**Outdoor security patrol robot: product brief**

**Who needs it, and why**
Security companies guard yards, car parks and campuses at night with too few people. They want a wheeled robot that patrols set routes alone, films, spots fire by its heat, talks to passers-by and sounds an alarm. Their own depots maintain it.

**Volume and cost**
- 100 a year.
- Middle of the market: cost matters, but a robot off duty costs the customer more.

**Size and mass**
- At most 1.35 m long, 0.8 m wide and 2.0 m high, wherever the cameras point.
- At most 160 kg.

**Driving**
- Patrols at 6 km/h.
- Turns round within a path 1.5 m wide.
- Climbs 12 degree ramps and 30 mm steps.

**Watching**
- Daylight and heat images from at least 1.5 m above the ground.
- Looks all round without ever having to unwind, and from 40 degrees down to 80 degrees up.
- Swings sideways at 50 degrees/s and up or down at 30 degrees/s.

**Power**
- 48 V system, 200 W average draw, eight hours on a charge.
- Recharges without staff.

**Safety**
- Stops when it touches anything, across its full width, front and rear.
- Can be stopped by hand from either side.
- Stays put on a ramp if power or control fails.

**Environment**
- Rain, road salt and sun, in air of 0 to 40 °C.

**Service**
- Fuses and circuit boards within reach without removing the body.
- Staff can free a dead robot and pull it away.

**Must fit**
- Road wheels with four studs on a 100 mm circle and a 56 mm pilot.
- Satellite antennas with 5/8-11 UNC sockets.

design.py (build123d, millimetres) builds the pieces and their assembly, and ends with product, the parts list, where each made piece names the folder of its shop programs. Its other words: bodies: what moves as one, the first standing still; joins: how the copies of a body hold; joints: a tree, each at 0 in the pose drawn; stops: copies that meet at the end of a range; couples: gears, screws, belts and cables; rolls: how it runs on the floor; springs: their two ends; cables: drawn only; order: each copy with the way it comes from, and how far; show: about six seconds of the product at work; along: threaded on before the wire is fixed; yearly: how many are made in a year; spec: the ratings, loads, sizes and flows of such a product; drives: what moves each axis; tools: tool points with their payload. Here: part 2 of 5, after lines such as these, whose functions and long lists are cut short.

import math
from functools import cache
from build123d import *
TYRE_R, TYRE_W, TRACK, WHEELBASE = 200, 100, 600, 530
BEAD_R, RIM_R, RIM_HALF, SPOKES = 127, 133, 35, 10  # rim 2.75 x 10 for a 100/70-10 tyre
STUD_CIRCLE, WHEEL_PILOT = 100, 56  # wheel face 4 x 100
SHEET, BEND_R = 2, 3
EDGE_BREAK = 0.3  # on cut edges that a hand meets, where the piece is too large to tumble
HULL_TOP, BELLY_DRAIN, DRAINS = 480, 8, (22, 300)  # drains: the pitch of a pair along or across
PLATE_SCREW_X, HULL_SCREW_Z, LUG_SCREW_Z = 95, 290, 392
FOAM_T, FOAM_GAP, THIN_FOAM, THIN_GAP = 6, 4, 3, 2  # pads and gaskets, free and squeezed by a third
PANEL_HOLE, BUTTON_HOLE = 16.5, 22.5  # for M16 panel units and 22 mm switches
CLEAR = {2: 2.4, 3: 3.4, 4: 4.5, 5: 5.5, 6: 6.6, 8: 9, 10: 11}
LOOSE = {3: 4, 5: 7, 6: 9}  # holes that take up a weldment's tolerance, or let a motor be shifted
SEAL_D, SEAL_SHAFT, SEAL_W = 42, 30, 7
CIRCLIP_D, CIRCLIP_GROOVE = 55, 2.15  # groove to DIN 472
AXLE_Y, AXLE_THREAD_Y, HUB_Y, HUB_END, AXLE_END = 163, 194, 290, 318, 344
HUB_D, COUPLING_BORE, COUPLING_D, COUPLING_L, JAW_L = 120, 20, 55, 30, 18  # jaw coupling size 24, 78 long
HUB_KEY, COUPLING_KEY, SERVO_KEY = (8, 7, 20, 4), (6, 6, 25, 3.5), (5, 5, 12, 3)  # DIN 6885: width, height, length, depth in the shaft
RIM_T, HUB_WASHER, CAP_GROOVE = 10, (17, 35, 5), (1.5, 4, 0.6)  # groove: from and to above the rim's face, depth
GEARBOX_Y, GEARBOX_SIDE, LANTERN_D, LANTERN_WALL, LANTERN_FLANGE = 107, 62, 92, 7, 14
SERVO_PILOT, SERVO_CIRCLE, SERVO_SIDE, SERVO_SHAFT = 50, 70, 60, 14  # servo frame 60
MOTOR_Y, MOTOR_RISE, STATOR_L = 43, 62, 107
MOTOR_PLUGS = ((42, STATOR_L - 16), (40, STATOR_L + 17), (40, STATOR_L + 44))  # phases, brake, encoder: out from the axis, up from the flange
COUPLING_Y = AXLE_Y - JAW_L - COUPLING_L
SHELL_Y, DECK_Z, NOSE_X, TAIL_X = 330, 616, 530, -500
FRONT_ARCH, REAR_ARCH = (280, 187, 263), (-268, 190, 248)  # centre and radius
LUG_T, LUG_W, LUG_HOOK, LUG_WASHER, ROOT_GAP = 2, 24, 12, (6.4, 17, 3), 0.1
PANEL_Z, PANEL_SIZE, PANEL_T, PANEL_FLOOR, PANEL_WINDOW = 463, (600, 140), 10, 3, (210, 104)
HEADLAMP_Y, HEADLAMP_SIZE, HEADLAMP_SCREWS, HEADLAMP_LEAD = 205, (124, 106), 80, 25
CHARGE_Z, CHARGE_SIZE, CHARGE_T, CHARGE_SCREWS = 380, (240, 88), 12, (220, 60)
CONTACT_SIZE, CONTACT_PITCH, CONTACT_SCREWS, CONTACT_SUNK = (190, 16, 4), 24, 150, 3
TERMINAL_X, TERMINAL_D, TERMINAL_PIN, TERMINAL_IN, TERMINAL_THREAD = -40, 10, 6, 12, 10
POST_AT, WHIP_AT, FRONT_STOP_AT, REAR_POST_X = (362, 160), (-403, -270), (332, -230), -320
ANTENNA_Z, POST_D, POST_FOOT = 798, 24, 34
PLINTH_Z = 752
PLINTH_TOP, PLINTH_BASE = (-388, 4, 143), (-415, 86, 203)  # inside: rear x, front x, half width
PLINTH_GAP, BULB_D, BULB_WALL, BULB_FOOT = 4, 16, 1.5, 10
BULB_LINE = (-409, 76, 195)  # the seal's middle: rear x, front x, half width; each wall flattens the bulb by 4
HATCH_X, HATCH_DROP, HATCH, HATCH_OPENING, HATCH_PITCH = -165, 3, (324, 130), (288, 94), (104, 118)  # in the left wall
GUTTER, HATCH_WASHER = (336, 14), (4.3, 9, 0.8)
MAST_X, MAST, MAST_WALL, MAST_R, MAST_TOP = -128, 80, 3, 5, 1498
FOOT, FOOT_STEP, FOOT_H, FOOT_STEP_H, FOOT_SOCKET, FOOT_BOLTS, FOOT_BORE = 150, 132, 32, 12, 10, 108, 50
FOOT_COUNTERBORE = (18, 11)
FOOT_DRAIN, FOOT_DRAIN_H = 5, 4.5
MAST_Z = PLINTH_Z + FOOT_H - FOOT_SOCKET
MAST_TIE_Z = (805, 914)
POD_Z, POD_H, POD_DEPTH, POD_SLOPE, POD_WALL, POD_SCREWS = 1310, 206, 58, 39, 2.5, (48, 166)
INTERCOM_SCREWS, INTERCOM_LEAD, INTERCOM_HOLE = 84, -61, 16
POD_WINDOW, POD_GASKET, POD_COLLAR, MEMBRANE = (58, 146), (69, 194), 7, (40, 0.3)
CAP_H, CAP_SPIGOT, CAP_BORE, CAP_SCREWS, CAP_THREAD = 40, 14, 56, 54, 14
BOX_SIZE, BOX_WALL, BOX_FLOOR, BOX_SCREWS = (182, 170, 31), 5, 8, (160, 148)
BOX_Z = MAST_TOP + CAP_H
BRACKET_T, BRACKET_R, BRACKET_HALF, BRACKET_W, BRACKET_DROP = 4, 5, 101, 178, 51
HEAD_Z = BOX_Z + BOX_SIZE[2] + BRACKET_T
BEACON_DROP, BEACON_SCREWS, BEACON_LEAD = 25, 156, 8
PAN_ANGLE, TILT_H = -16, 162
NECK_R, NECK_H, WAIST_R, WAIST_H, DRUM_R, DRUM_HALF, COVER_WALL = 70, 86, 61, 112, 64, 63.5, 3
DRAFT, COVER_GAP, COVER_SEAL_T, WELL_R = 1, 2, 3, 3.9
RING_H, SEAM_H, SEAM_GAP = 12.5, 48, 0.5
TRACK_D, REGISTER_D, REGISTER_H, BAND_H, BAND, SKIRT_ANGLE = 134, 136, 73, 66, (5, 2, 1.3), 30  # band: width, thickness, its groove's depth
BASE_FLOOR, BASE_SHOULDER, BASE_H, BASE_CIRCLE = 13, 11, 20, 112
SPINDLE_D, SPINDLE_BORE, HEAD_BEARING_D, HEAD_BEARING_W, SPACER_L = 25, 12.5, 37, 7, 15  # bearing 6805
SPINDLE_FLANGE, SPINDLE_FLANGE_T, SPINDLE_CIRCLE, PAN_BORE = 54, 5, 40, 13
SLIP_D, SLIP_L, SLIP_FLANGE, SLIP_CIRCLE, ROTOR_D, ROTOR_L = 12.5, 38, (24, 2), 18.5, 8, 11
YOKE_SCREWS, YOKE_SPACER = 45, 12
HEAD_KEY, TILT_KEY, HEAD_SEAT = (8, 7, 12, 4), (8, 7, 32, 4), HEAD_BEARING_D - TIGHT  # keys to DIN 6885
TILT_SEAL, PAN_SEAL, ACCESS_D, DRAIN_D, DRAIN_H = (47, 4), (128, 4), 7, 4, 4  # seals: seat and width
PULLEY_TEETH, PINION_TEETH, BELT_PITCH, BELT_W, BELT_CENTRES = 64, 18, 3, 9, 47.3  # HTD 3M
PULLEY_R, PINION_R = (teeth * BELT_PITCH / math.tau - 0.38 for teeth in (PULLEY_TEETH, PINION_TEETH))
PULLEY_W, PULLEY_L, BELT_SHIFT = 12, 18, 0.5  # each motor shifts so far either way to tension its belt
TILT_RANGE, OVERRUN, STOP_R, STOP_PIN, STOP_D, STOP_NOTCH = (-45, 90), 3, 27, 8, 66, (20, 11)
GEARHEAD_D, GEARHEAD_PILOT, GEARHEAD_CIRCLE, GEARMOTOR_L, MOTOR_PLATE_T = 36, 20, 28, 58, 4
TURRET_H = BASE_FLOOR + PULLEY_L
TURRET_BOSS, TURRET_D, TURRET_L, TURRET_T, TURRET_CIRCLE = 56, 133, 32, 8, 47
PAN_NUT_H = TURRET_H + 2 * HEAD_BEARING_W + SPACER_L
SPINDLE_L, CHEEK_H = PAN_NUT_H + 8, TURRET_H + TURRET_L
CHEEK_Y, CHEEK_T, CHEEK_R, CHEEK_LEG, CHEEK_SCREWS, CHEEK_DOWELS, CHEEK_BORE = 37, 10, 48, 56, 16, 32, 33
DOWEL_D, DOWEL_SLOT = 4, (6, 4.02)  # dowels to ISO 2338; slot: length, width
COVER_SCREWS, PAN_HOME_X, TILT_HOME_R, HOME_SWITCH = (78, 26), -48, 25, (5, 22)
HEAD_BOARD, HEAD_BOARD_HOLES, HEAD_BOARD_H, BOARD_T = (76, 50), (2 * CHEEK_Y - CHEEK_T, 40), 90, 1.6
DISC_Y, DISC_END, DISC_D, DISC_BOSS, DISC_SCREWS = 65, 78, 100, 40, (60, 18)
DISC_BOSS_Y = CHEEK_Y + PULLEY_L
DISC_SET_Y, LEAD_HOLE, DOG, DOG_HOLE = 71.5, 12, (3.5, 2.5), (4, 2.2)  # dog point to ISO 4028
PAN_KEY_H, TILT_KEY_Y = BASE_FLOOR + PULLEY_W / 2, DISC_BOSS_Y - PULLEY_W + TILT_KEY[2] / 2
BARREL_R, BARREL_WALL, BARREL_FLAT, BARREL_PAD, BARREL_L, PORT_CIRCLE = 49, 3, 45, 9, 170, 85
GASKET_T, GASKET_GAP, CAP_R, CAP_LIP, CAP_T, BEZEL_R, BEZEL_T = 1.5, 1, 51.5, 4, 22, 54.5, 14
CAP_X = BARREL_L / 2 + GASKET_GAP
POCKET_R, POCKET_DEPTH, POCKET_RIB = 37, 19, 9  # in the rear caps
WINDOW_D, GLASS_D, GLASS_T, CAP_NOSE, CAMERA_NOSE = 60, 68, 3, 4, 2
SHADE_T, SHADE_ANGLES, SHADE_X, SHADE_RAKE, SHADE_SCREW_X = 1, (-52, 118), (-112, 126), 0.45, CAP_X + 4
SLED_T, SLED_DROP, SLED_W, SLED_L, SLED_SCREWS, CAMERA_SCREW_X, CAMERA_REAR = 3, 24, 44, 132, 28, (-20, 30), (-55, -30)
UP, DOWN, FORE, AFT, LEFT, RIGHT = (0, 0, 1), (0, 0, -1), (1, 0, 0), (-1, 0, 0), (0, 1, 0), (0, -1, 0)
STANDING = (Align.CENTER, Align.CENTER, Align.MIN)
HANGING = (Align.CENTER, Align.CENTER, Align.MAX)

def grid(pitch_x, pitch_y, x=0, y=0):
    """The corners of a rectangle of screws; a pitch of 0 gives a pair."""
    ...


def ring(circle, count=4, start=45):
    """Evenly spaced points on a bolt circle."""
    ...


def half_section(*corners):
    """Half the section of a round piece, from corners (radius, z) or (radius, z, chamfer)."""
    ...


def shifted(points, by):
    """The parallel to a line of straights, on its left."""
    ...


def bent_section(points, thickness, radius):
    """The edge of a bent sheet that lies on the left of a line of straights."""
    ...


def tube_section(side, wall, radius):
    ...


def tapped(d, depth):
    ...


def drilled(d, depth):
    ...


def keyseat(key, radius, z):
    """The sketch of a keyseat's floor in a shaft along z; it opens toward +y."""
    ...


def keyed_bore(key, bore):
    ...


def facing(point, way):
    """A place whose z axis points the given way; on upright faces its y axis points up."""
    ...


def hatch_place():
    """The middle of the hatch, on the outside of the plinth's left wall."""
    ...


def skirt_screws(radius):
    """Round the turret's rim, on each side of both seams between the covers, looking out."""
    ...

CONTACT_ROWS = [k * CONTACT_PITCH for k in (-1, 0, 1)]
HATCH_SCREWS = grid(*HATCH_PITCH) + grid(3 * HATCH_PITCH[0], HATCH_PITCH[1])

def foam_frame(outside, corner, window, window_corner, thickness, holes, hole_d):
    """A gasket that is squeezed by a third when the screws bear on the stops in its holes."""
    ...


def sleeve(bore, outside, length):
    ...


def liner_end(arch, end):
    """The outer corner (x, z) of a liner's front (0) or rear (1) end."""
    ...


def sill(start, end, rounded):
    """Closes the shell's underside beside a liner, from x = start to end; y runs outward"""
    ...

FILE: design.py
def make_middle_sill():
    return sill(liner_end(FRONT_ARCH, 1)[0] - ROOT_GAP, liner_end(REAR_ARCH, 0)[0] + ROOT_GAP, rounded=False)


def make_tail_sill():
    return sill(liner_end(REAR_ARCH, 1)[0] - ROOT_GAP, TAIL_X + SHEET, rounded=True)


def make_shell_lug():
    """Its flared foot leads the shell over the hull, and its hook sets it down on the hull's edge; x runs up"""
    seat = HULL_TOP - LUG_SCREW_Z
    with BuildPart() as lug:
        extrude(bent_section([(-26, 5), (-14, 0), (seat, 0), (seat, -LUG_HOOK)], LUG_T, LUG_T), LUG_W / 2, both=True)
        Hole(LOOSE[6] / 2)
    return lug.part


def make_lamp_panel():
    """The dark frame on the nose; the headlamps' screws clamp it."""
    with BuildPart() as panel:
        with BuildSketch():
            RectangleRounded(*PANEL_SIZE, 20)
            RectangleRounded(*PANEL_WINDOW, 10, mode=Mode.SUBTRACT)
        extrude(amount=PANEL_T)
        chamfer(panel.faces().sort_by(Axis.Z)[-1].outer_wire().edges(), 3)
        with BuildSketch(Plane.XY.offset(PANEL_FLOOR)):
            with Locations(grid(2 * HEADLAMP_Y, 0)):
                RectangleRounded(HEADLAMP_SIZE[0] + 1, HEADLAMP_SIZE[1] + 1, 20.5)
        extrude(amount=PANEL_T, mode=Mode.SUBTRACT)
        with Locations(grid(2 * HEADLAMP_Y, 0)):
            with Locations(grid(HEADLAMP_SCREWS, 0)):
                Hole(3)  # room for the plastic to grow in the sun
            with Locations((0, HEADLAMP_LEAD)):
                Hole(6)
    return panel.part


def make_charging_block():
    """Insulates the three contact strips from the tail"""
    rows = [(0, y) for y in CONTACT_ROWS]
    with BuildPart() as block:
        with BuildSketch():
            RectangleRounded(*CHARGE_SIZE, 10)
        extrude(amount=CHARGE_T)
        chamfer(block.edges().group_by(Axis.Z)[-1], 1.5)
        with BuildSketch(Plane.XY.offset(CHARGE_T)):
            with Locations(rows):
                SlotOverall(CONTACT_SIZE[0] + 0.6, CONTACT_SIZE[1] + 0.6)
        extrude(amount=-CONTACT_SUNK, mode=Mode.SUBTRACT)
        with Locations(rows), Locations(grid(CONTACT_SCREWS, 0)):
            Hole(CLEAR[4] / 2)
        with Locations([(TERMINAL_X, y) for y in CONTACT_ROWS]):
            Hole(TERMINAL_D / 2 + 0.5)
        with Locations(grid(*CHARGE_SCREWS)):
            Hole(2)
    return block.part


def make_contact_strip():
    with BuildPart() as strip:
        with BuildSketch():
            SlotOverall(*CONTACT_SIZE[:2])
        extrude(amount=CONTACT_SIZE[2])
        with Locations([(x, y, CONTACT_SIZE[2]) for x, y in grid(CONTACT_SCREWS, 0)]):
            CounterSinkHole(CLEAR[4] / 2, 4.5, counter_sink_angle=90)
        with Locations((TERMINAL_X, 0)):
            Hole(TERMINAL_PIN / 2)
    return strip.part


def make_terminal_post():
    """Soldered into a contact strip; it passes the block freely, so that the lug is clamped metal to metal"""
    length, pin = CHARGE_T - CONTACT_SUNK + TERMINAL_IN, TERMINAL_PIN / 2 - 0.05
    with BuildPart() as post:
        revolve(half_section((0, -length), (TERMINAL_D / 2, -length, 0.3), (TERMINAL_D / 2, 0, 0.3), (pin, 0), (pin, CONTACT_SIZE[2] - 0.5, 0.5),
                             (0, CONTACT_SIZE[2] - 0.5)), Axis.Z)
        with Locations(facing((0, 0, -length), DOWN)):
            add(tapped(5, TERMINAL_THREAD), mode=Mode.SUBTRACT)
    return post.part


def antenna_post(height):
    """M16 x 1.5 through the panel below, 5/8-11 UNC for the antenna above, and a bore for its lead."""
    with BuildPart() as post:
        revolve(half_section(
            (4, -14), (8, -14, 1.2), (8, -3), (6.9, -3), (6.9, 0), (POST_FOOT / 2, 0), (POST_FOOT / 2, 6, 2), (POST_D / 2, 6, 2),
            (POST_D / 2, height, 0.5), (6.4, height), (6.4, height + 4), (7.94, height + 4), (7.94, height + 16, 1.6), (4, height + 16)), Axis.Z)
    return post.part


def make_front_post():
    return antenna_post(ANTENNA_Z - DECK_Z)


def make_rear_post():
    return antenna_post(ANTENNA_Z - PLINTH_Z)


# ================================================================ plinth and mast
def plinth_sheet():
    """Four sloping walls bent down from a top, with welded corners. The mast's bolts clamp it on the tower, and it lifts off once the mast is off."""
    height = PLINTH_Z - SHEET - DECK_Z - PLINTH_GAP
    top, base = ([Vector(x, y, z) for x, y in ((x0, -half), (x1, -half), (x1, half), (x0, half))]
                 for (x0, x1, half), z in ((PLINTH_TOP, 0), (PLINTH_BASE, -height)))
    alongs = [(top[(k + 1) % 4] - top[k]).normalized() for k in range(4)]
    outs = [along.cross(Vector(UP)) for along in alongs]
    angles = [math.atan2(height, (base[k] - top[k]).dot(outs[k])) for k in range(4)]
    setbacks = [BEND_R * math.tan(angle / 2) for angle in angles]
    flat = [top[k] - outs[k] * setbacks[k] - outs[k - 1] * setbacks[k - 1] for k in range(4)]
    with BuildPart(mode=Mode.PRIVATE) as plinth:
        extrude(Face(Wire.make_polygon(flat)), SHEET, UP)
        for k, (along, out, angle) in enumerate(zip(alongs, outs, angles)):
            ends = (k, (k + 1) % 4)
            a, b = (flat[i] for i in ends)
            hinge = Axis(a - Vector(0, 0, BEND_R), along)
            revolve(Face(Wire.make_polygon([a, b, b + Vector(0, 0, SHEET), a + Vector(0, 0, SHEET)])), hinge, math.degrees(angle))
            normal = out * math.sin(angle) + Vector(0, 0, math.cos(angle))
            seams = [[flat[i] + (normal - Vector(UP)) * BEND_R, top[i] + (base[i] - top[i]) * 0.05 + along * gap, base[i] + along * gap]
                     for i, gap in zip(ends, (0.1, -0.1))]
            extrude(Face(Wire.make_polygon(seams[0] + seams[1][::-1])), SHEET, normal)
        with Locations((MAST_X, 0)):
            Hole(FOOT_BORE / 2)
            with Locations(grid(FOOT_BOLTS, FOOT_BOLTS)):
                Hole(6)
        with Locations((REAR_POST_X, 0)):
            Hole(PANEL_HOLE / 2)
        with BuildSketch(Plane(Pos(0, 0, SHEET - PLINTH_Z) * hatch_place())):
            RectangleRounded(*HATCH_OPENING, 16)
            with Locations(HATCH_SCREWS):
                Circle(3.55)  # standoffs
        extrude(amount=2 * SHEET, both=True, mode=Mode.SUBTRACT)
    return plinth.part


def make_plinth():
    """The walls' lower edges stay free above the deck, and are broken."""
    with BuildPart() as plinth:
        add(plinth_sheet())
        hem = plinth.edges().filter_by_position(Axis.Z, DECK_Z - PLINTH_Z, DECK_Z - PLINTH_Z + PLINTH_GAP + 2 * SHEET)
        chamfer(hem.filter_by(lambda e: e.length > 2 * SHEET), EDGE_BREAK)
    return plinth.part


def make_hatch():
    """Gives a hand its way to the fuses, the boards and the shell's plugs"""
    with BuildPart() as hatch:
        with BuildSketch():
            RectangleRounded(*HATCH, 6)
        extrude(amount=SHEET)
        with Locations(HATCH_SCREWS):
            Hole(CLEAR[4] / 2)
    return hatch.part


def make_hatch_gasket():
    """Runs unbroken inside the standoffs"""
    return foam_frame(HATCH, 6, HATCH_OPENING, 16, FOAM_T, HATCH_SCREWS, 7.2)


def make_hatch_gutter():
    """Welded above the hatch; it leads what runs off the plinth's top past the hatch's ends"""
    with BuildPart() as gutter:
        with BuildSketch() as outline:
            Rectangle(*GUTTER, align=(Align.CENTER, Align.MIN))
            fillet(outline.vertices().group_by(Axis.Y)[-1], 6)
        extrude(amount=SHEET)
    return gutter.part


def seal_frame(width):
    rear, front, half = BULB_LINE
    with BuildSketch(mode=Mode.PRIVATE) as frame:
        with Locations(((rear + front) / 2, 0)):
            Rectangle(front - rear + width, 2 * half + width)
            Rectangle(front - rear - width, 2 * half - width, mode=Mode.SUBTRACT)
    return frame.sketch


def bulb_shape(inset):
    """The seal's bulb as the plinth's walls flatten it."""
    width, grow = BULB_D - 2 * inset, 0.5 - 1.2 * inset
    with BuildPart(mode=Mode.PRIVATE) as bulb:
        extrude(Plane.XY.offset(PLINTH_GAP + inset) * seal_frame(width), width, UP)
        fillet(bulb.edges().filter_by(Plane.XY), width / 2 - 0.2)
        for (rear, front, half), z in ((PLINTH_BASE, PLINTH_GAP), (PLINTH_TOP, PLINTH_Z - SHEET - DECK_Z)):
            with BuildSketch(Plane.XY.offset(z)):
                with Locations(((rear + front) / 2, 0)):
                    Rectangle(front - rear + 2 * grow, 2 * (half + grow))
        loft(mode=Mode.INTERSECT)
    return bulb.part


def make_plinth_seal():
    """A hollow profile, mitred and glued on the deck. The walls slide down it, so it seals with the plinth 4 higher or lower"""
    with BuildPart() as seal:
        extrude(seal_frame(BULB_FOOT), PLINTH_GAP + 2.5, UP)
        add(bulb_shape(0))
        add(bulb_shape(BULB_WALL), mode=Mode.SUBTRACT)
        with Locations(grid(0, DRAINS[1], BULB_LINE[0])):
            Box(BULB_D, 10, 3, align=STANDING, mode=Mode.SUBTRACT)  # what gets in runs off aft
    return seal.part


def make_mast_foot():
    with BuildPart() as foot:
        with BuildSketch():
            RectangleRounded(FOOT_STEP, FOOT_STEP, 10)
        extrude(amount=FOOT_STEP_H)
        with BuildSketch(Plane.XY.offset(FOOT_STEP_H)):
            RectangleRounded(FOOT, FOOT, 8)
        extrude(amount=FOOT_H - FOOT_STEP_H)
        chamfer(foot.edges().group_by(Axis.Z)[-1], 1.5)
        with BuildSketch(Plane.XY.offset(FOOT_H)):
            RectangleRounded(MAST + 0.4, MAST + 0.4, MAST_R + 0.2)
        extrude(amount=-FOOT_SOCKET, mode=Mode.SUBTRACT)
        Hole(FOOT_BORE / 2)
        with Locations([(x, y, FOOT_H) for x, y in grid(FOOT_BOLTS, FOOT_BOLTS)]):
            CounterBoreHole(CLEAR[10] / 2, FOOT_COUNTERBORE[0] / 2, FOOT_COUNTERBORE[1])
        with Locations(facing((-FOOT_STEP / 2, 0, FOOT_DRAIN_H), AFT)):
            Hole(FOOT_DRAIN / 2, FOOT_STEP / 2)  # drains the mast below its plug
    return foot.part


def make_mast():
    with BuildPart() as mast:
        extrude(tube_section(MAST, MAST_WALL, MAST_R), MAST_TOP - MAST_Z)
        with Locations(facing((MAST / 2, 0, POD_Z - MAST_Z), FORE)):  # under the intercom
            with Locations((0, INTERCOM_LEAD)):
                Hole(INTERCOM_HOLE / 2, 10)
            with Locations(grid(*POD_SCREWS) + grid(0, INTERCOM_SCREWS)):
                Hole(1.5, 10)
        with Locations([facing((MAST / 2, 0, z - MAST_Z), FORE) for z in MAST_TIE_Z]):
            Hole(CLEAR[4] / 2, 10)
    return mast.part


def make_mast_cap():
    plug = MAST - 2 * MAST_WALL - 0.4
    with BuildPart() as cap:
        with BuildSketch():
            RectangleRounded(MAST, MAST, MAST_R)
        extrude(amount=CAP_H)
        with BuildSketch():
            RectangleRounded(plug, plug, 3)
        extrude(amount=-CAP_SPIGOT)
        chamfer(cap.edges().group_by(Axis.Z)[0], 1)
        Hole(CAP_BORE / 2)
        with Locations([(x, y, CAP_H) for x, y in grid(CAP_SCREWS, CAP_SCREWS)]):
            add(tapped(6, CAP_THREAD), mode=Mode.SUBTRACT)
    return cap.part


def pod_shape(inset, below):
    slope = POD_SLOPE / POD_DEPTH
    side = shifted([(POD_H / 2 + below * slope, -below), (POD_H / 2 - POD_SLOPE, POD_DEPTH),
                    (POD_SLOPE - POD_H / 2, POD_DEPTH), (-POD_H / 2 - below * slope, -below)], inset)
    with BuildPart(mode=Mode.PRIVATE) as shape:
        with BuildSketch(Plane.YZ):
            Polygon(*side, align=None)
        extrude(amount=MAST / 2 - inset, both=True)
        fillet(shape.edges().filter_by(lambda e: e.center().Z > 0), 7 - inset)
    return shape.part


def make_intercom_housing():
    """The raised housing on the mast's front; y runs up the mast. Its rim follows the mast's corners, and a ledge inside presses the gasket."""
    with BuildPart() as pod:
        add(pod_shape(0, 15))
        add(pod_shape(POD_WALL, 15), mode=Mode.SUBTRACT)
        with Locations(grid(*POD_SCREWS)):
            Cylinder(POD_COLLAR / 2, THIN_GAP, align=STANDING)
            with Locations((0, 0, THIN_GAP)):
                Cylinder(6.5, POD_DEPTH, align=STANDING)
        with BuildSketch(Plane.XY.offset(THIN_GAP)):
            Rectangle(MAST, POD_H)
            RectangleRounded(*POD_WINDOW, 6, mode=Mode.SUBTRACT)
        extrude(amount=POD_WALL)
        add(pod_shape(0, 15), mode=Mode.INTERSECT)
        split(bisect_by=Plane.XY.offset(-1.5))
        with BuildSketch(Plane.XZ):
            with Locations((0, -MAST / 2)):
                RectangleRounded(MAST + 0.4, MAST + 0.4, MAST_R + 0.2)
        extrude(amount=POD_H, both=True, mode=Mode.SUBTRACT)
        with Locations(grid(*POD_SCREWS)):
            Hole(CLEAR[3] / 2)
            with Locations((0, 0, 5)):
                Cylinder(4, POD_DEPTH, align=STANDING, mode=Mode.SUBTRACT)
        with Locations((0, 0, POD_DEPTH)), Locations([(0, 0)] + ring(14, 6, 0) + ring(28, 12, 0)):
            Hole(1.25, 2 * POD_WALL)  # sound holes
        with Locations(facing((0, -POD_H / 2, 6), RIGHT)):
            Hole(1.25, 12)  # drain
    return pod.part


def make_intercom_gasket():
    """Lies wholly on the mast's flat"""
    return foam_frame(POD_GASKET, 5, POD_WINDOW, 6, THIN_FOAM, grid(*POD_SCREWS), POD_COLLAR + 0.2)


def make_junction_floor():
    with BuildPart() as floor:
        with BuildSketch():
            RectangleRounded(*BOX_SIZE[:2], 6)
            Circle(CAP_BORE / 2, mode=Mode.SUBTRACT)
        extrude(amount=BOX_FLOOR)
        with Locations(grid(CAP_SCREWS, CAP_SCREWS)):
            Hole(CLEAR[6] / 2)
        with Locations(grid(*BOX_SCREWS)):
            Hole(2.5)
    return floor.part


def make_junction_frame():
    """The dark wall between floor and head bracket; the head's plugs lie inside it."""
    with BuildSketch() as room:
        Rectangle(BOX_SIZE[0] - 2 * BOX_WALL, BOX_SIZE[1] - 2 * BOX_WALL)
        with Locations(grid(*BOX_SIZE[:2])):
            Rectangle(40, 40, mode=Mode.SUBTRACT)
        fillet(room.vertices(), 7)
    with BuildPart() as frame:
        with BuildSketch():
            RectangleRounded(*BOX_SIZE[:2], 6)
            add(room.sketch, mode=Mode.SUBTRACT)
        extrude(amount=BOX_SIZE[2] - BOX_FLOOR)
        with Locations(grid(*BOX_SCREWS)):
            Hole(CLEAR[5] / 2)
        with Locations(facing((0, 0, HEAD_Z - BEACON_DROP + BEACON_LEAD - BOX_Z - BOX_FLOOR), FORE)):
            Hole(4)  # leads of the warning lamps
    return frame.part


def make_head_bracket():
    """Lid of the junction box, with a flange for a warning lamp at each end."""
    line = [(BRACKET_HALF, -BRACKET_DROP), (BRACKET_HALF, 0), (-BRACKET_HALF, 0), (-BRACKET_HALF, -BRACKET_DROP)]
    with BuildPart() as bracket:
        extrude(bent_section(line, BRACKET_T, BRACKET_R), BRACKET_W / 2, both=True)
        Hole(15)
        with Locations(ring(BASE_CIRCLE)):
            Hole(CLEAR[6] / 2)
        with Locations(grid(*BOX_SCREWS)):
            Hole(CLEAR[5] / 2)
        with Locations(facing((0, 0, -BEACON_DROP), FORE)):
            with Locations(grid(BEACON_SCREWS, 0)):
                Hole(2)
            with Locations((0, BEACON_LEAD)):
                Hole(4)
    return bracket.part


# ================================================================ head
def access_holes():
    """Under the pan motor's screws, with the turret parked as drawn."""
    return [tuple(Vector(BELT_CENTRES + x, y).rotate(Axis.Z, PAN_ANGLE))[:2] for x, y in ring(GEARHEAD_CIRCLE)]


def drain_mouths():
    """Each drain runs in from the rim through two of the access holes."""
    across = ring(GEARHEAD_CIRCLE)[0][1]
    return [Rot(0, 0, PAN_ANGLE) * facing((NECK_R, y, DRAIN_H), FORE) for y in (-across, across)]


def drain_length():
    return NECK_R - BELT_CENTRES + ring(GEARHEAD_CIRCLE)[0][0] - 1.5


def make_pan_base():
    """Its lip stands inside the seal ring as a labyrinth and carries the pan seal; what condenses inside leaves by two drains."""
    lip, seat, step = TRACK_D / 2 - 1, PAN_SEAL[0] / 2, BASE_H - PAN_SEAL[1] - 1
    with BuildPart() as base:
        revolve(half_section(
            (SPINDLE_FLANGE / 2 + 0.25, 0, 0.5), (NECK_R, 0, 0.5), (NECK_R, BASE_SHOULDER, 0.5), (lip, BASE_SHOULDER), (lip, step, 0.3), (seat, step),
            (seat, BASE_H, 0.5), (seat - 2, BASE_H, 0.5), (seat - 2, BASE_FLOOR), (SPINDLE_D / 2 + 0.02, BASE_FLOOR, 0.3),
            (SPINDLE_D / 2 + 0.02, SPINDLE_FLANGE_T, 0.5), (SPINDLE_FLANGE / 2 + 0.25, SPINDLE_FLANGE_T)), Axis.Z)
        with Locations(ring(BASE_CIRCLE)):
            Hole(3)
        with Locations(ring(SPINDLE_CIRCLE)):
            Hole(2)
        with Locations((PAN_HOME_X, 0)):
            Hole(4)  # home mark
        with Locations(access_holes()):
            Hole(ACCESS_D / 2)
        with Locations(drain_mouths()):
            Hole(DRAIN_D / 2, drain_length())
    return base.part


def make_seal_ring():
    """The foot of the neck. Its bore is the pan seal's unbroken track; the turret's rim centres it, and the covers close on its register."""
    track, seat, register, (width, _, depth) = TRACK_D / 2, TURRET_D / 2, REGISTER_D / 2, BAND
    with BuildPart() as neck:
        revolve(half_section(
            (track, RING_H, 1), (NECK_R, RING_H, 0.5), (NECK_R, SEAM_H, 0.5), (register, SEAM_H), (register, BAND_H), (register - depth, BAND_H),
            (register - depth, BAND_H + width), (register, BAND_H + width), (register, REGISTER_H, 0.5), (seat - 1, REGISTER_H), (seat - 1, CHEEK_H),
            (seat, CHEEK_H), (seat, SEAM_H - 2), (track, SEAM_H - 4)), Axis.Z)
        with Locations(skirt_screws(register)):
            Hole(CLEAR[4] / 2, COVER_WALL)
    return neck.part


def make_pan_shaft():
    """Stands still; the slip ring goes in after the locknut, and hangs freely in its bore by the flange"""
    seat, relief = SPINDLE_D / 2, PAN_NUT_H - 1
    with BuildPart() as shaft:
        revolve(half_section(
            (PAN_BORE / 2, 0, 0.5), (SPINDLE_FLANGE / 2, 0, 0.5), (SPINDLE_FLANGE / 2, SPINDLE_FLANGE_T, 0.5), (seat, SPINDLE_FLANGE_T),
            (seat, relief), (seat - 0.8, relief), (seat - 0.8, relief + 2), (seat, relief + 2), (seat, SPINDLE_L, 0.8),
            (PAN_BORE / 2, SPINDLE_L, 0.5)), Axis.Z)
        extrude(keyseat(HEAD_KEY, seat, PAN_KEY_H), seat, mode=Mode.SUBTRACT)
        with Locations([facing((x, y, 0), DOWN) for x, y in ring(SPINDLE_CIRCLE)]):
            CounterSinkHole(CLEAR[4] / 2, 4.5, SPINDLE_FLANGE_T, 90)
        with Locations([(x, y, SPINDLE_L) for x, y in ring(SLIP_CIRCLE, 3, 90)]):
            add(tapped(2, 5), mode=Mode.SUBTRACT)
    return shaft.part


def rotor_section(play=0):
    with BuildSketch(mode=Mode.PRIVATE) as section:
        Circle(ROTOR_D / 2 + play)
        Rectangle(2 * ROTOR_D, ROTOR_D - 2 + 2 * play, mode=Mode.INTERSECT)
    return section.sketch


def make_rotor_yoke():
    """Turns the slip ring's rotor by its flats, with play, so that its leads carry no torque"""
    with BuildPart() as yoke:
        with BuildSketch():
            RectangleRounded(YOKE_SCREWS + 9, 14, 3)
            add(rotor_section(0.15), mode=Mode.SUBTRACT)
        extrude(amount=SHEET)
        with Locations(grid(YOKE_SCREWS, 0)):
            Hole(CLEAR[3] / 2)
    return yoke.part

def motor_notch():
    """The pan motor stands in this notch of the turret."""
    with BuildSketch(mode=Mode.PRIVATE) as notch:
        with Locations((BELT_CENTRES + 10, 0)):
            SlotCenterToCenter(20, GEARHEAD_D + 2 * BELT_SHIFT)
    return notch.sketch


def dowel_places(end):
    """The front or the rear dowel of each cheek, on the turret."""
    return grid(0, 2 * CHEEK_Y - CHEEK_T, end[0] * CHEEK_DOWELS / 2)


def make_turret():
    """Turns on the pan shaft and carries the cheeks"""
    shoulder, under, rim = PAN_NUT_H - TURRET_H, TURRET_L - TURRET_T, TURRET_D / 2 - 0.04
    with BuildPart() as turret:
        revolve(half_section(
            (HEAD_SEAT / 2, 0, 0.5), (TURRET_BOSS / 2, 0, 0.5), (TURRET_BOSS / 2, under), (rim, under, 0.5),
            (rim, TURRET_L, 0.3), (17, TURRET_L, 0.5), (17, shoulder), (HEAD_SEAT / 2, shoulder)), Axis.Z)
        extrude(Plane.XY.offset(under) * motor_notch(), TURRET_T, UP, mode=Mode.SUBTRACT)
        with Locations((PAN_HOME_X, 0)):
            Hole(6)
        with Locations(grid(CHEEK_SCREWS, 2 * CHEEK_Y - CHEEK_T)):
            Hole(CLEAR[5] / 2)
        with Locations(dowel_places(AFT)):
            Hole(DOWEL_D / 2)  # places each cheek by its rear dowel
        with BuildSketch(Plane.XY.offset(under)), Locations(dowel_places(FORE)):
            SlotOverall(*DOWEL_SLOT)  # sets it square by its front dowel, whatever their distance
        extrude(amount=TURRET_T, mode=Mode.SUBTRACT)
        with Locations((0, 0, -TURRET_H)), Locations(skirt_screws(rim)):
            add(tapped(4, 8), mode=Mode.SUBTRACT)
        with Locations([facing((x, y, 0), DOWN) for x, y in ring(TURRET_CIRCLE)]):
            add(tapped(4, 9), mode=Mode.SUBTRACT)
        with Locations([(x, y, TURRET_L) for x, y in grid(YOKE_SCREWS, 0)]):
            add(tapped(3, 7), mode=Mode.SUBTRACT)
    return turret.part


def make_motor_plate():
    """Retains the pan bearings and carries the pan motor and its home switch"""
    with BuildPart() as plate:
        with BuildSketch():
            Circle(TURRET_BOSS / 2 + 3)
            SlotCenterToCenter(2 * BELT_CENTRES, GEARHEAD_D + 1)
            Circle(16.5, mode=Mode.SUBTRACT)
            with Locations((BELT_CENTRES, 0)):
                Circle(GEARHEAD_PILOT / 2 + BELT_SHIFT, mode=Mode.SUBTRACT)
        extrude(amount=MOTOR_PLATE_T)
        with Locations([facing((x, y, 0), DOWN) for x, y in ring(TURRET_CIRCLE)]):
            CounterSinkHole(CLEAR[4] / 2, 4.5, counter_sink_angle=90)
        with Locations((BELT_CENTRES, 0)), Locations(ring(GEARHEAD_CIRCLE)):
            Hole(LOOSE[3] / 2)
        with Locations((PAN_HOME_X, 0)):
            Hole(2.5)  # M5 x 0.5
    return plate.part


def make_bearing_spacer():
    return sleeve(SPINDLE_D + 0.2, 28.8, SPACER_L)


def make_pulley_spacer():
    """Between a pulley and its bearing's inner ring"""
    bore, outside, length = SPINDLE_D / 2 + 0.1, 14.4, PULLEY_L - PULLEY_W
    with BuildPart() as spacer:
        revolve(half_section((bore, 0), (outside, 0), (outside, length, 0.3), (bore, length, 0.3)), Axis.Z)
    return spacer.part


def make_turret_spacer():
    return sleeve(33, HEAD_BEARING_D - 0.2, SPACER_L)


def stop_notch():
    """The cheek's pin meets its round ends just beyond the ends of the tilt's range."""
    lead = 2 * math.degrees(math.asin((STOP_NOTCH[0] - STOP_PIN) / 4 / STOP_R)) - OVERRUN
    start, end = 180 + TILT_RANGE[0] + lead, 180 + TILT_RANGE[1] - lead
    with BuildSketch(mode=Mode.PRIVATE) as notch:
        with BuildLine(mode=Mode.PRIVATE):
            path = CenterArc((0, 0), STOP_R, start, end - start)
        SlotArc(path, STOP_NOTCH[0])
    return notch.sketch


def make_tilt_stop():
    """Keyed to the tilt shaft, so that a hand can't wind up the cameras' leads"""
    with BuildPart() as stop:
        revolve(half_section((SPINDLE_D / 2, 0, 0.3), (14.4, 0, 0.3), (14.4, 2), (STOP_D / 2, 2, 0.5), (STOP_D / 2, PULLEY_L, 0.5), (SPINDLE_D / 2, PULLEY_L, 0.5)), Axis.Z)
        extrude(keyed_bore(TILT_KEY, SPINDLE_D), PULLEY_L, mode=Mode.SUBTRACT)
        extrude(stop_notch(), STOP_NOTCH[1], UP, mode=Mode.SUBTRACT)
    return stop.part


def cheek_plate():
    """Holds one tilt bearing; its origin is on the tilt axis, in its outer face"""
    foot = CHEEK_H - TILT_H
    with BuildPart(mode=Mode.PRIVATE) as cheek:
        with BuildSketch() as outline:
            Circle(CHEEK_R)
            Rectangle(CHEEK_LEG, -foot, align=(Align.CENTER, Align.MAX))
            fillet(outline.vertices().filter_by(lambda v: foot < v.Y < -1), 8)
        extrude(amount=-CHEEK_T)
        CounterBoreHole(CHEEK_BORE / 2, HEAD_SEAT / 2, HEAD_BEARING_W)
        chamfer(cheek.edges().filter_by(GeomType.CIRCLE).filter_by(lambda e: abs(e.radius - HEAD_SEAT / 2) < 0.01).sort_by(Axis.Z)[-1], 0.5)
        with Locations(grid(*COVER_SCREWS)):
            Hole(2)
        with Locations(facing((0, foot, -CHEEK_T / 2), RIGHT)):
            with Locations(grid(CHEEK_SCREWS, 0)):
                add(tapped(5, 11), mode=Mode.SUBTRACT)
            with Locations(grid(CHEEK_DOWELS, 0)):
                add(drilled(DOWEL_D, 10), mode=Mode.SUBTRACT)
        with Locations([facing((x, HEAD_BOARD_H - TILT_H + y, -CHEEK_T / 2), (math.copysign(1, x), 0, 0)) for x, y in grid(CHEEK_LEG, HEAD_BOARD_HOLES[1])]):
            add(tapped(3, 6), mode=Mode.SUBTRACT)
    return cheek.part


def make_cheek():
    """The right one carries the tilt motor and its home switch"""
    with BuildPart() as cheek:
        add(cheek_plate())
        with Locations(facing((0, -BELT_CENTRES, -CHEEK_T), DOWN)):
            CounterBoreHole(GEARHEAD_PILOT / 2 + BELT_SHIFT, GEARHEAD_D / 2 + BELT_SHIFT, CHEEK_T - MOTOR_PLATE_T)
        with Locations((0, -BELT_CENTRES)), Locations(ring(GEARHEAD_CIRCLE)):
            Hole(LOOSE[3] / 2)
        with Locations((0, TILT_HOME_R)):
            Hole(2.5)  # M5 x 0.5
    return cheek.part


def make_stop_cheek():
    """The left one carries the stop pin; the tilt motor goes in through it, once the pan locknut and the slip ring are fitted"""
    with BuildPart() as cheek:
        add(cheek_plate())
        with Locations((0, -BELT_CENTRES)):
            Hole(GEARHEAD_D / 2 + BELT_SHIFT)
        with Locations((-STOP_R, 0)):
            Hole(STOP_PIN / 2)
    return cheek.part


def make_tilt_shaft():
    """Hollow for the cameras' leads, which enter by the cross hole"""
    seat = SPINDLE_D / 2
    with BuildPart() as shaft:
        revolve(half_section((SPINDLE_BORE / 2, 1 - DISC_END, 0.5), (seat, 1 - DISC_END, 1), (seat, DISC_END - 1, 1), (SPINDLE_BORE / 2, DISC_END - 1, 0.5)), Axis.Z)
        for z in (-TILT_KEY_Y, TILT_KEY_Y):
            extrude(keyseat(TILT_KEY, seat, z), seat, mode=Mode.SUBTRACT)
        with Locations(facing((0, seat, 0), LEFT)):
            Hole(LEAD_HOLE / 2, seat)
        with Locations([facing((0, -seat, z), RIGHT) for z in (-DISC_SET_Y, DISC_SET_Y)]):
            Hole(DOG_HOLE[0] / 2, DOG_HOLE[1])  # the set screws' dog points stand in these, and keep the barrels on even if they slacken
    return shaft.part


def make_tilt_flange():
    disc, end = DISC_Y - DISC_BOSS_Y, DISC_END - DISC_BOSS_Y
    with BuildPart() as flange:
        revolve(half_section((SPINDLE_D / 2, 0, 0.5), (DISC_BOSS / 2, 0, 1), (DISC_BOSS / 2, disc), (DISC_D / 2, disc, 1),
                             (DISC_D / 2, end, 3), (SPINDLE_D / 2, end, 0.5)), Axis.Z)
        extrude(keyed_bore(TILT_KEY, SPINDLE_D), end, mode=Mode.SUBTRACT)
        with Locations([facing((x, y, disc), DOWN) for x, y in grid(*DISC_SCREWS)]):
            CounterSinkHole(CLEAR[4] / 2, 4.5, counter_sink_angle=90)
        with Locations(facing((0, -DISC_D / 2, DISC_SET_Y - DISC_BOSS_Y), RIGHT)):
            add(drilled(6, 26), mode=Mode.SUBTRACT)
            Hole(2.5, DISC_D / 2)  # set screw from below
    return flange.part


def neck_section(inset):
    skirt = SEAM_H + SEAM_GAP - inset
    with BuildSketch(mode=Mode.PRIVATE) as neck:
        Polygon((0, skirt), (NECK_R - inset, skirt), (NECK_R - inset, NECK_H), (WAIST_R - inset, WAIST_H), (WAIST_R - inset, TILT_H), (0, TILT_H), align=None)
        fillet(neck.vertices().filter_by(lambda v: NECK_H - 1 < v.Y < WAIST_H + 1), 30)
    return neck.sketch


def head_outline(inset):
    """The head's section in its middle plane."""
    with BuildSketch(mode=Mode.PRIVATE) as outline:
        add(neck_section(inset))
        mirror(about=Plane.YZ)
        with Locations((0, TILT_H)):
            Circle(DRUM_R - inset)
        fillet(outline.vertices().filter_by(lambda v: TILT_H - 30 < v.Y < TILT_H - 5), 5 + inset)
    return outline.sketch


def rebate_section():
    """The room of the seal ring's register in the covers; it runs out into their wall"""
    return half_section((0, SEAM_H), (REGISTER_D / 2, SEAM_H), (REGISTER_D / 2, REGISTER_H), (REGISTER_D / 2 - 2, REGISTER_H + 12), (0, REGISTER_H + 12))


def make_cover_seal():
    """Foam in the seam between the covers, squeezed by a third"""
    with BuildPart() as seal:
        with BuildSketch():
            add(head_outline(0))
            add(head_outline(COVER_WALL), mode=Mode.SUBTRACT)
        extrude(amount=COVER_SEAL_T)
        for side in (0, 180):
            extrude(Rot(-90, 0, side) * rebate_section(), COVER_SEAL_T, UP, mode=Mode.SUBTRACT)
    return seal.part


def head_shape(inset):
    """An upright neck that narrows into a lying drum."""
    with BuildPart(mode=Mode.PRIVATE) as shape:
        revolve(Plane.XZ * neck_section(inset), Axis.Z)
        with BuildSketch(Plane.XY.offset(TILT_H)) as drum:
            crown, half = DRUM_R - inset, DRUM_HALF - inset
            end = crown - half * math.tan(math.radians(DRAFT))
            Polygon((0, -half), (end, -half), (crown, 0), (end, half), (0, half), align=None)
            fillet(drum.vertices().group_by(Axis.X)[1], 8 - inset)
        revolve(axis=Axis((0, 0, TILT_H), LEFT))
        fillet(shape.edges().filter_by(GeomType.BSPLINE), 5 + inset)
    return shape.part


def screw_wells(radius, start, length):
    """Drafted pegs at a cover's four screws, from a plane outward."""
    with BuildPart(mode=Mode.PRIVATE) as pegs:
        with Locations(facing((0, -start, TILT_H), RIGHT)), Locations(grid(*COVER_SCREWS)):
            Cone(radius, radius + length * math.tan(math.radians(DRAFT)), length, align=STANDING)
    return pegs.part


def seal_seat():
    """The room of a tilt seal in a cover"""
    with BuildPart(mode=Mode.PRIVATE) as room:
        with Locations(facing((0, -DRUM_HALF, TILT_H), RIGHT)):
            seat, width = TILT_SEAL[0] / 2, TILT_SEAL[1]
            add(Solid.revolve(half_section((0, 0), (seat + 0.5, 0), (seat, -0.5), (seat, -width), (0, -width)), 360, Axis.Z))
    return room.part


def cover_moulding():
    """One of two like halves that meet in the middle plane."""
    with BuildPart(mode=Mode.PRIVATE) as cover:
        add(head_shape(0))
        add(head_shape(COVER_WALL), mode=Mode.SUBTRACT)
        revolve(rebate_section(), Axis.Z, mode=Mode.SUBTRACT)
        split(bisect_by=Plane.XZ.offset(COVER_GAP / 2))
        add(screw_wells(WELL_R + 1.8, CHEEK_Y, DRUM_HALF - CHEEK_Y - 1))
        roots = cover.edges().filter_by(GeomType.CIRCLE).filter_by(lambda e: e.radius < 2 * WELL_R)
        fillet(roots.filter_by_position(Axis.Y, COVER_WALL - DRUM_HALF - 0.1, COVER_WALL - DRUM_HALF + 0.1), 1)
        add(screw_wells(WELL_R, CHEEK_Y + COVER_WALL, DRUM_HALF - CHEEK_Y), mode=Mode.SUBTRACT)
        with Locations(facing((0, -DRUM_HALF, TILT_H), RIGHT)):
            Cylinder(TILT_SEAL[0] / 2 + 2.5, TILT_SEAL[1] + 2, align=HANGING)
            Hole(DISC_BOSS / 2 + 1, TILT_SEAL[1] + 2)
            with Locations(grid(*COVER_SCREWS)):
                Hole(CLEAR[4] / 2, DRUM_HALF - CHEEK_Y)
        add(seal_seat(), mode=Mode.SUBTRACT)
    return cover.part


def make_head_cover():
    with BuildPart() as cover:
        add(cover_moulding())
        with Locations(skirt_screws(NECK_R)[:2]):
            Hole(CLEAR[4] / 2, 2 * COVER_WALL)  # drilled; these screws hold the seams shut
    return cover.part


def barrel_section():
    """A tube with a thick flat toward the tilt flange, and four ribs for the caps' screws."""
    with BuildSketch(mode=Mode.PRIVATE) as room:
        Circle(BARREL_R - BARREL_WALL)
        with Locations((BARREL_PAD - BARREL_FLAT, 0)):
            Rectangle(BARREL_R, 2 * BARREL_R, align=(Align.MAX, Align.CENTER), mode=Mode.SUBTRACT)
        with PolarLocations(PORT_CIRCLE / 2 + 5, 4, 45):
            SlotCenterToCenter(10, 12, mode=Mode.SUBTRACT)
    with BuildSketch(mode=Mode.PRIVATE) as section:
        Circle(BARREL_R)
        with Locations((-BARREL_FLAT, 0)):
            Rectangle(BARREL_R, 2 * BARREL_R, align=(Align.MAX, Align.CENTER), mode=Mode.SUBTRACT)
        add(room.sketch, mode=Mode.SUBTRACT)
    return section.sketch


def make_barrel():
    with BuildPart() as barrel:
        extrude(barrel_section(), BARREL_L / 2, both=True)
        with Locations([facing((x, y, way * BARREL_L / 2), (0, 0, way)) for x, y in ring(PORT_CIRCLE) for way in (-1, 1)]):
            add(tapped(3, 10), mode=Mode.SUBTRACT)
        with Locations(facing((-BARREL_FLAT, 0, 0), AFT)):
            Hole(SPINDLE_BORE / 2, 12)
            with Locations(grid(*DISC_SCREWS[::-1])):
                Hole(2, 12)
    return barrel.part


def make_barrel_gasket():
    """Foam, squeezed by a third when the cap's screws bear on the spacers in its holes"""
    with BuildPart() as gasket:
        extrude(barrel_section(), GASKET_T)
        with Locations(ring(PORT_CIRCLE)):
            Hole(3.1)
    return gasket.part


def cap_pockets():
    """They lighten the rear caps until the barrels balance about the tilt axis"""
    with BuildSketch(mode=Mode.PRIVATE) as pockets:
        Circle(POCKET_R)
        Rectangle(3 * POCKET_R, POCKET_RIB, mode=Mode.SUBTRACT)
        fillet(pockets.vertices(), 6)
    return pockets.sketch


def barrel_end(radius, thickness, nose, window, shade_screw):
    """A cap whose lip goes over the barrel's end."""
    middle = [(WINDOW_D / 2, thickness, 3), (WINDOW_D / 2, 8), (GLASS_D / 2 + 0.5, 8), (GLASS_D / 2 + 0.5, 0, 0.5)] if window else [(0, thickness), (0, 0)]
    with BuildPart() as cap:
        revolve(half_section((BARREL_R + 0.2, 0), (BARREL_R + 0.2, -CAP_LIP, 0.5), (radius, -CAP_LIP, 0.5), (radius, thickness, nose), *middle), Axis.Z)
        with Locations([(x, y, thickness) for x, y in ring(PORT_CIRCLE)]):
            CounterBoreHole(CLEAR[3] / 2, 3, thickness - 9, thickness)
        if shade_screw:
            with Locations(facing((0, radius, SHADE_SCREW_X - CAP_X), LEFT)):
                add(tapped(3, 7), mode=Mode.SUBTRACT)
        if not window:
            extrude(cap_pockets(), POCKET_DEPTH, UP, mode=Mode.SUBTRACT)
            with Locations([facing((x, y, 0), DOWN) for x, y in grid(SLED_SCREWS, 0)]):
                add(tapped(4, 9), mode=Mode.SUBTRACT)
    return cap.part


def make_camera_bezel():
    return barrel_end(CAP_R, BEZEL_T, CAMERA_NOSE, window=True, shade_screw=True)


def make_thermal_bezel():
    return barrel_end(BEZEL_R, BEZEL_T, CAP_NOSE, window=True, shade_screw=False)


def make_rear_cap():
    return barrel_end(CAP_R, CAP_T, CAP_NOSE, window=False, shade_screw=True)


def make_camera_sled():
    """Screwed to the rear cap, and slid into the barrel with its camera"""
    with BuildPart() as sled:
        extrude(bent_section([(0, 10), (0, -SLED_DROP - SLED_T), (SLED_L, -SLED_DROP - SLED_T)], SLED_T, BEND_R), SLED_W / 2, both=True)
        with Locations([(x + CAP_X, 0) for x in CAMERA_SCREW_X]):
            Hole(CLEAR[4] / 2)
        with Locations(facing((0, 0, 0), FORE)), Locations(grid(SLED_SCREWS, 0)):
            Hole(CLEAR[4] / 2, 5)
    return sled.part


def make_sunshade():
    """Rolled over the video barrel, and raked so that its top reaches furthest."""
    rear, front = SHADE_X
    with BuildPart() as shade:
        with BuildSketch(Plane.XZ.rotated((SHADE_ANGLES[0], 0, 0))):
            with Locations((rear, CAP_R)):
                Rectangle(front - rear, SHADE_T, align=Align.MIN)
        revolve(axis=Axis.X, revolution_arc=SHADE_ANGLES[1] - SHADE_ANGLES[0])
        split(bisect_by=Plane((front - 1, 0, CAP_R), z_dir=(-1, 0, SHADE_RAKE)))
        chamfer(shade.faces().filter_by(GeomType.CYLINDER).edges(), EDGE_BREAK)
        with Locations([(x, y, CAP_R) for x, y in grid(2 * SHADE_SCREW_X, 0)]):
            Hole(CLEAR[3] / 2, 5)
    return shade.part


# ================================================================ bought: fasteners and machine parts
HEADS = {"ISO4762": {2: (3.8, 2), 3: (5.5, 3), 4: (7, 4), 5: (8.5, 5), 6: (10, 6), 8: (13, 8), 10: (16, 10)},
         "ISO7380": {3: (5.7, 1.65), 4: (7.6, 2.2), 5: (9.5, 2.75), 6: (10.5, 3.3), 8: (14, 4.4)},
         "ISO10642": {3: (6.72, 1.86), 4: (8.96, 2.48), 5: (11.2, 3.1)}, "ISO4017": {10: (16, 6.4)}}


@cache
def make_screw(name):
    standard, size = name.split(" M")
    d, length = map(int, size.split("x"))
    with BuildPart() as screw:
        Cylinder(d / 2, length, align=HANGING)
        top = 0
        if standard == "ISO4017":
            with BuildSketch():
                RegularPolygon(HEADS[standard][d][0] / 2, 6, major_radius=False)
            extrude(amount=HEADS[standard][d][1])
            return screw.part
        if standard == "ISO10642":
            head, height = HEADS[standard][d]
            Cone(d / 2, head / 2, height, align=HANGING)
        elif standard == "ISO4028":
            with Locations((0, 0, -length)):
                Cylinder(d / 2, DOG[1], align=STANDING, mode=Mode.SUBTRACT)
                Cylinder(DOG[0] / 2, DOG[1], align=STANDING)
        elif standard != "ISO4026":
            head, top = HEADS[standard][d]
            Cylinder(head / 2, top, align=STANDING)
            fillet(screw.edges().sort_by(Axis.Z)[-1], top * (0.8 if standard == "ISO7380" else 0.1))
        with BuildSketch(Plane.XY.offset(top)):
            RegularPolygon(d * (0.4 if standard == "ISO4762" else 0.27), 6, major_radius=False)
        extrude(amount=-0.35 * d, mode=Mode.SUBTRACT)
    return screw.part


def make_nut(d, flats, height, collar=0, dome=False):
    with BuildPart() as nut:
        with BuildSketch():
            RegularPolygon(flats / 2, 6, major_radius=False)
        extrude(amount=height)
        if collar:
            Cylinder(flats * 0.475, height + collar, align=STANDING)
        if dome:
            fillet(nut.edges().sort_by(Axis.Z)[-1], flats * 0.46)
        Hole(d / 2, 1.5 * height if dome else None)
    return nut.part


def make_ring(bore, outside, height):
    """Washers, spacers, standoffs and the rings of ball bearings."""
    with BuildPart() as part:
        Cylinder(outside / 2, height, align=STANDING)
        Hole(bore / 2)
    return part.part


def make_flanged_nut(d, shank, shank_l, head, head_l):
    """Rivet nuts and clinch nuts: the shank lies below z = 0."""
    with BuildPart() as nut:
        Cylinder(shank / 2, shank_l, align=HANGING)
        Cylinder(head / 2, head_l, align=STANDING)
        Hole(d / 2)
    return nut.part


def make_locknut(outside, nose, height):
    """A slotted bearing nut, M25."""
    with BuildPart() as nut:
        revolve(half_section((12.5, 0), (nose / 2, 0), (outside / 2, 1.5), (outside / 2, height), (12.5, height)), Axis.Z)
        with PolarLocations(outside / 2, 4):
            Box(3, 5, 3 * height, mode=Mode.SUBTRACT)
    return nut.part


def make_circlip():
    with BuildPart() as clip:
        Cylinder(CIRCLIP_D / 2, 2, align=STANDING)
        Hole(23)
        Box(8, CIRCLIP_D, 6, align=(Align.CENTER, Align.MIN, Align.CENTER), mode=Mode.SUBTRACT)
    return clip.part


def make_lip_seal():
    lip, out = SEAL_SHAFT / 2, SEAL_D / 2 + 0.1  # its rubber case is oversize
    with BuildPart() as seal:
        revolve(half_section((out, 0, 0.5), (out, SEAL_W), (lip + 0.6, SEAL_W), (lip + 0.6, 4), (lip, 2), (lip + 1, 1), (lip + 2, 1),
                             (lip + 2, SEAL_W - 2), (out - 1.5, SEAL_W - 2), (out - 1.5, 0)), Axis.Z)
    return seal.part


def make_slim_seal(seat, track, width):
    """A rubber ring that sits on one diameter, and presses its lip on the other."""
    way = math.copysign(1, track - seat)
    back, lip = seat / 2, track / 2 + way * 0.3
    with BuildPart() as seal:
        revolve(half_section((back, 0, 0.3), (back, width), (lip - way, width), (lip, 1.2), (lip - way * 0.7, 0.8), (lip - way * 1.7, width - 1.2),
                             (back + way * 1.2, width - 1.2), (back + way * 1.2, 0)), Axis.Z)
    return seal.part


def make_tow_eye():
    """DIN 580 M12; its origin is under the shoulder."""
    with BuildPart() as eye:
        with Locations((0, 0, 26)):
            Torus(21, 6, rotation=(0, 90, 0))
        split(bisect_by=Plane.XY.offset(2))
        revolve(half_section((0, -20.5), (6, -20.5, 1), (6, 0), (15, 0), (15, 6), (12, 10), (0, 10)), Axis.Z)
    return eye.part


def make_tie_mount():
    with BuildPart() as mount:
        Box(12, 12, 10, align=STANDING)
        with Locations((0, 0, 8)):
            Box(12, 5, 1.6, mode=Mode.SUBTRACT)
        Cylinder(2, 6.5, align=STANDING, mode=Mode.SUBTRACT)
    return mount.part


def make_key(key, shaft):
    with BuildPart() as part:
        extrude(keyseat(key, shaft / 2, 0), key[1])
    return part.part


def make_pin(d, length):
    with BuildPart() as pin:
        Cylinder(d / 2, length, align=STANDING)
        chamfer(pin.edges().filter_by(GeomType.CIRCLE), 0.1 * d)
    return pin.part


def jaws(count, angle, start, outside):
    with BuildSketch(mode=Mode.PRIVATE) as section:
        with PolarLocations(0, count, start):
            Polygon((0, 0), *[ring(2 * outside, 1, way * angle / 2)[0] for way in (-1, 1)], align=None)
        Circle(outside / 2, mode=Mode.INTERSECT)
        Circle(15.5, mode=Mode.SUBTRACT)
    return section.sketch


def make_coupling_hub():
    with BuildPart() as hub:
        Cylinder(COUPLING_D / 2, COUPLING_L, align=STANDING)
        extrude(Plane.XY.offset(COUPLING_L) * jaws(3, 40, 0, COUPLING_D), JAW_L - 1, UP)
        extrude(keyed_bore(COUPLING_KEY, COUPLING_BORE), COUPLING_L, mode=Mode.SUBTRACT)
        with Locations(facing((0, COUPLING_D / 2, COUPLING_L / 2 + 4), LEFT)):
            Hole(3, COUPLING_D / 2)
    return hub.part


def make_coupling_spider():
    with BuildPart() as spider:
        Cylinder(15.5, JAW_L, align=STANDING)
        extrude(jaws(6, 20, 30, COUPLING_D), JAW_L, UP)
        Hole(12)
    return spider.part


def make_gearbox():
    """Right-angle planetary gearbox; its origin is in the output face, and the motor stands on it along +y."""
    axis = MOTOR_Y - GEARBOX_Y
    with BuildPart() as case:
        with BuildSketch():
            RectangleRounded(GEARBOX_SIDE, GEARBOX_SIDE, 5)
        extrude(amount=-14)
        Cylinder(SERVO_PILOT / 2 - 0.02, 3, align=STANDING)
        Cylinder(30, -axis, align=HANGING)
        with Locations((0, 0, axis)):
            Box(GEARBOX_SIDE, GEARBOX_SIDE, GEARBOX_SIDE)
        with Locations(facing((0, MOTOR_RISE, axis), LEFT)):
            Cylinder(27, MOTOR_RISE, align=HANGING)
            Box(SERVO_SIDE, SERVO_SIDE, 14, align=HANGING)
            Hole(SERVO_PILOT / 2 + 0.02, 4)
            Hole(12.05, MOTOR_RISE)
            with Locations(ring(SERVO_CIRCLE)):
                Hole(2.5, 14)
        Hole(COUPLING_BORE / 2 + 0.05, 16 - axis)
        with Locations((0, 0, -26)):
            Cylinder(24, 16, mode=Mode.SUBTRACT)  # room of the planet carrier
        with Locations(ring(SERVO_CIRCLE)):
            Hole(2.5, 12)
    return case.part


def make_gearbox_output():
    with BuildPart() as shaft:
        with Locations((0, 0, MOTOR_Y - GEARBOX_Y - 15)):
            Cylinder(COUPLING_BORE / 2, AXLE_Y - JAW_L - MOTOR_Y + 15, align=STANDING)
        with Locations((0, 0, -26)):
            Cylinder(23, 15.8)
        extrude(keyseat(COUPLING_KEY, COUPLING_BORE / 2, COUPLING_Y + COUPLING_L / 2 - GEARBOX_Y), COUPLING_KEY[1])
    return shaft.part


def make_gearbox_input():
    """The input pinion's shaft, with a socket for the motor's; its origin is in the motor's face."""
    with BuildPart() as shaft:
        with Locations((0, 0, -6)):
            Cylinder(12, MOTOR_RISE - 17, align=HANGING)
        extrude(keyed_bore(SERVO_KEY, SERVO_SHAFT), -31, mode=Mode.SUBTRACT)
    return shaft.part


def make_wheel_motor():
    """Servo with brake and encoder on its tail, and their plugs toward +x."""
    with BuildPart() as motor:
        with BuildSketch():
            RectangleRounded(SERVO_SIDE, SERVO_SIDE, 4)
        extrude(amount=8)
        Cylinder(SERVO_PILOT / 2 - 0.02, 3, align=HANGING)
        with BuildSketch() as stator:
            Rectangle(SERVO_SIDE - 1, SERVO_SIDE - 1)
            chamfer(stator.vertices(), 16)
        extrude(amount=STATOR_L)
        Cylinder(28, STATOR_L + 34, align=STANDING)  # brake
        Cylinder(25, STATOR_L + 58, align=STANDING)  # encoder
        with Locations([(out - 12, 0, up) for out, up in MOTOR_PLUGS]):
            Box(24, 22, 16)
        Hole(SERVO_SHAFT / 2 + 0.05, STATOR_L + 52)
        for z, radius, height in ((18, 16.5, STATOR_L - 28), (STATOR_L + 12, 22.5, 6), (STATOR_L + 42, 18.5, 3)):
            with Locations((0, 0, z)):
                Cylinder(radius, height, align=STANDING, mode=Mode.SUBTRACT)
        with Locations(ring(SERVO_CIRCLE)):
            Hole(CLEAR[5] / 2, 8)
    return motor.part


def make_wheel_rotor():
    with BuildPart() as rotor:
        with Locations((0, 0, -30)):
            Cylinder(SERVO_SHAFT / 2, STATOR_L + 80, align=STANDING)
        for z, radius, height in ((18.1, 16, STATOR_L - 28.2), (STATOR_L + 12.5, 22, 5), (STATOR_L + 43, 18, 1)):  # magnets, brake disc, encoder disc
            with Locations((0, 0, z)):
                Cylinder(radius, height, align=STANDING)
        extrude(keyseat(SERVO_KEY, SERVO_SHAFT / 2, -20), SERVO_KEY[1])
    return rotor.part


def make_rim():
    """Its origin is in the face that lies on the hub."""
    edge = RIM_HALF + 5
    bed = [(RIM_R, edge, 1.5), (RIM_R, RIM_HALF), (BEAD_R, RIM_HALF), (BEAD_R, 22), (115, 13), (115, -13), (BEAD_R, -22), (BEAD_R, -RIM_HALF), (RIM_R, -RIM_HALF), (RIM_R, -edge, 1.5)]
    inside = [(123, -edge, 3), (123, -24), (111, -15), (111, 15), (123, 24), (123, edge, 3)]
    with BuildPart() as rim:
        revolve(half_section((WHEEL_PILOT / 2, 0, 1), (64, 0), (80, 9), (113, 1), (113, 12), (80, 19, 8), (64, RIM_T), (WHEEL_PILOT / 2, RIM_T, 1)), Axis.Z)
        with BuildSketch() as window:
            Polygon((68, -7), (107, -18), (107, 18), (68, 7), align=None)
            fillet(window.vertices(), 7)
        with BuildSketch():
            with PolarLocations(0, SPOKES):
                add(window.sketch)
        extrude(amount=edge, mode=Mode.SUBTRACT)
        revolve(half_section(*bed, *inside), Axis.Z)
        with Locations(ring(STUD_CIRCLE)):
            Hole(CLEAR[10] / 2)
        with Locations(Location((0, -118, 20), (-45, 0, 0))):
            Cylinder(3.5, 22, align=STANDING)  # valve
    return rim.part


def make_tyre():
    half = TYRE_W / 2
    with BuildPart() as tyre:
        with BuildSketch(Plane.XZ):
            with BuildLine():
                Polyline((RIM_R + 1, RIM_HALF + 4), (RIM_R, RIM_HALF), (BEAD_R, RIM_HALF), (BEAD_R, RIM_HALF - 9), (RIM_R + 2, RIM_HALF - 6))
                ThreePointArc((RIM_R + 1, RIM_HALF + 4), (162, half), (193, 38))
                ThreePointArc((193, 38), (198.3, 19), (TYRE_R, 0))
                ThreePointArc((RIM_R + 2, RIM_HALF - 6), (162, half - 6), (185, 33))
                ThreePointArc((185, 33), (189, 17), (190, 0))
                mirror(about=Plane.XZ)
            make_face()
            with Locations([(TYRE_R - drop, way * z) for z, drop in ((9, 0), (25, 2.5)) for way in (-1, 1)]):
                Rectangle(8, 4, mode=Mode.SUBTRACT)  # tread grooves
            with Locations([(r, way * z) for r, z in ((150, 48.2), (174, 48.6)) for way in (-1, 1)]):
                Circle(1.2)  # sidewall ribs
        revolve(axis=Axis.Z)
        with PolarLocations(TYRE_R - 3, 30, 6), Locations(Location((0, 0, 37), (0, -20, 0)), Location((0, 0, -37), (0, 20, 0))):
            Box(14, 5, 18, mode=Mode.SUBTRACT)  # shoulder notches
    return tyre.part


def make_hub_cap():
    """A bead in its thin skirt snaps into the hub's groove."""
    skirt, catch = WHEEL_PILOT / 2, CAP_GROOVE[1] - 0.1
    with BuildPart() as cap:
        revolve(half_section((skirt, 0), (skirt, catch - 2.2), (skirt - 0.45, catch - 0.5), (skirt - 0.45, catch), (skirt, catch), (skirt, 9), (20, 14), (18, 36),
                             (0, 36), (0, 38), (19.8, 38, 2), (21.8, 15.2), (skirt + 1.5, 10.2), (skirt + 1.5, 0)), Axis.Z)
    return cap.part


def toothed(teeth, radius):
    with BuildSketch(mode=Mode.PRIVATE) as section:
        Circle(radius)
        with PolarLocations(radius - 0.3, teeth):
            Circle(0.9, mode=Mode.SUBTRACT)
    return section.sketch


def make_pulley():
    """Flanged on one side; a hole in the web is the home mark, and a set screw lies opposite the key."""
    with BuildPart() as pulley:
        extrude(toothed(PULLEY_TEETH, PULLEY_R), PULLEY_W)
        Cylinder(PULLEY_R + 2, 1, align=STANDING)
        extrude(keyed_bore(HEAD_KEY, SPINDLE_D), PULLEY_W, mode=Mode.SUBTRACT)
        with Locations((0, TILT_HOME_R)):
            Hole(2.5)
        with Locations(facing((0, -PULLEY_R, PULLEY_W / 2), RIGHT)):
            Hole(2, PULLEY_R)
    return pulley.part


def d_shaft(d):
    with BuildSketch(mode=Mode.PRIVATE) as section:
        Circle(d / 2)
        with Locations((3.5, 0)):
            Rectangle(2, 6, mode=Mode.SUBTRACT)
    return section.sketch


def make_pinion():
    """Flanged only toward the motor, so that its free end slides into the belt."""
    with BuildPart() as pinion:
        extrude(toothed(PINION_TEETH, PINION_R), PULLEY_W - 1)
        with Locations((0, 0, PULLEY_W - 1.6)):
            Cylinder(PINION_R + 1.5, 0.6, align=STANDING)
        extrude(d_shaft(6), PULLEY_W, mode=Mode.SUBTRACT)
    return pinion.part
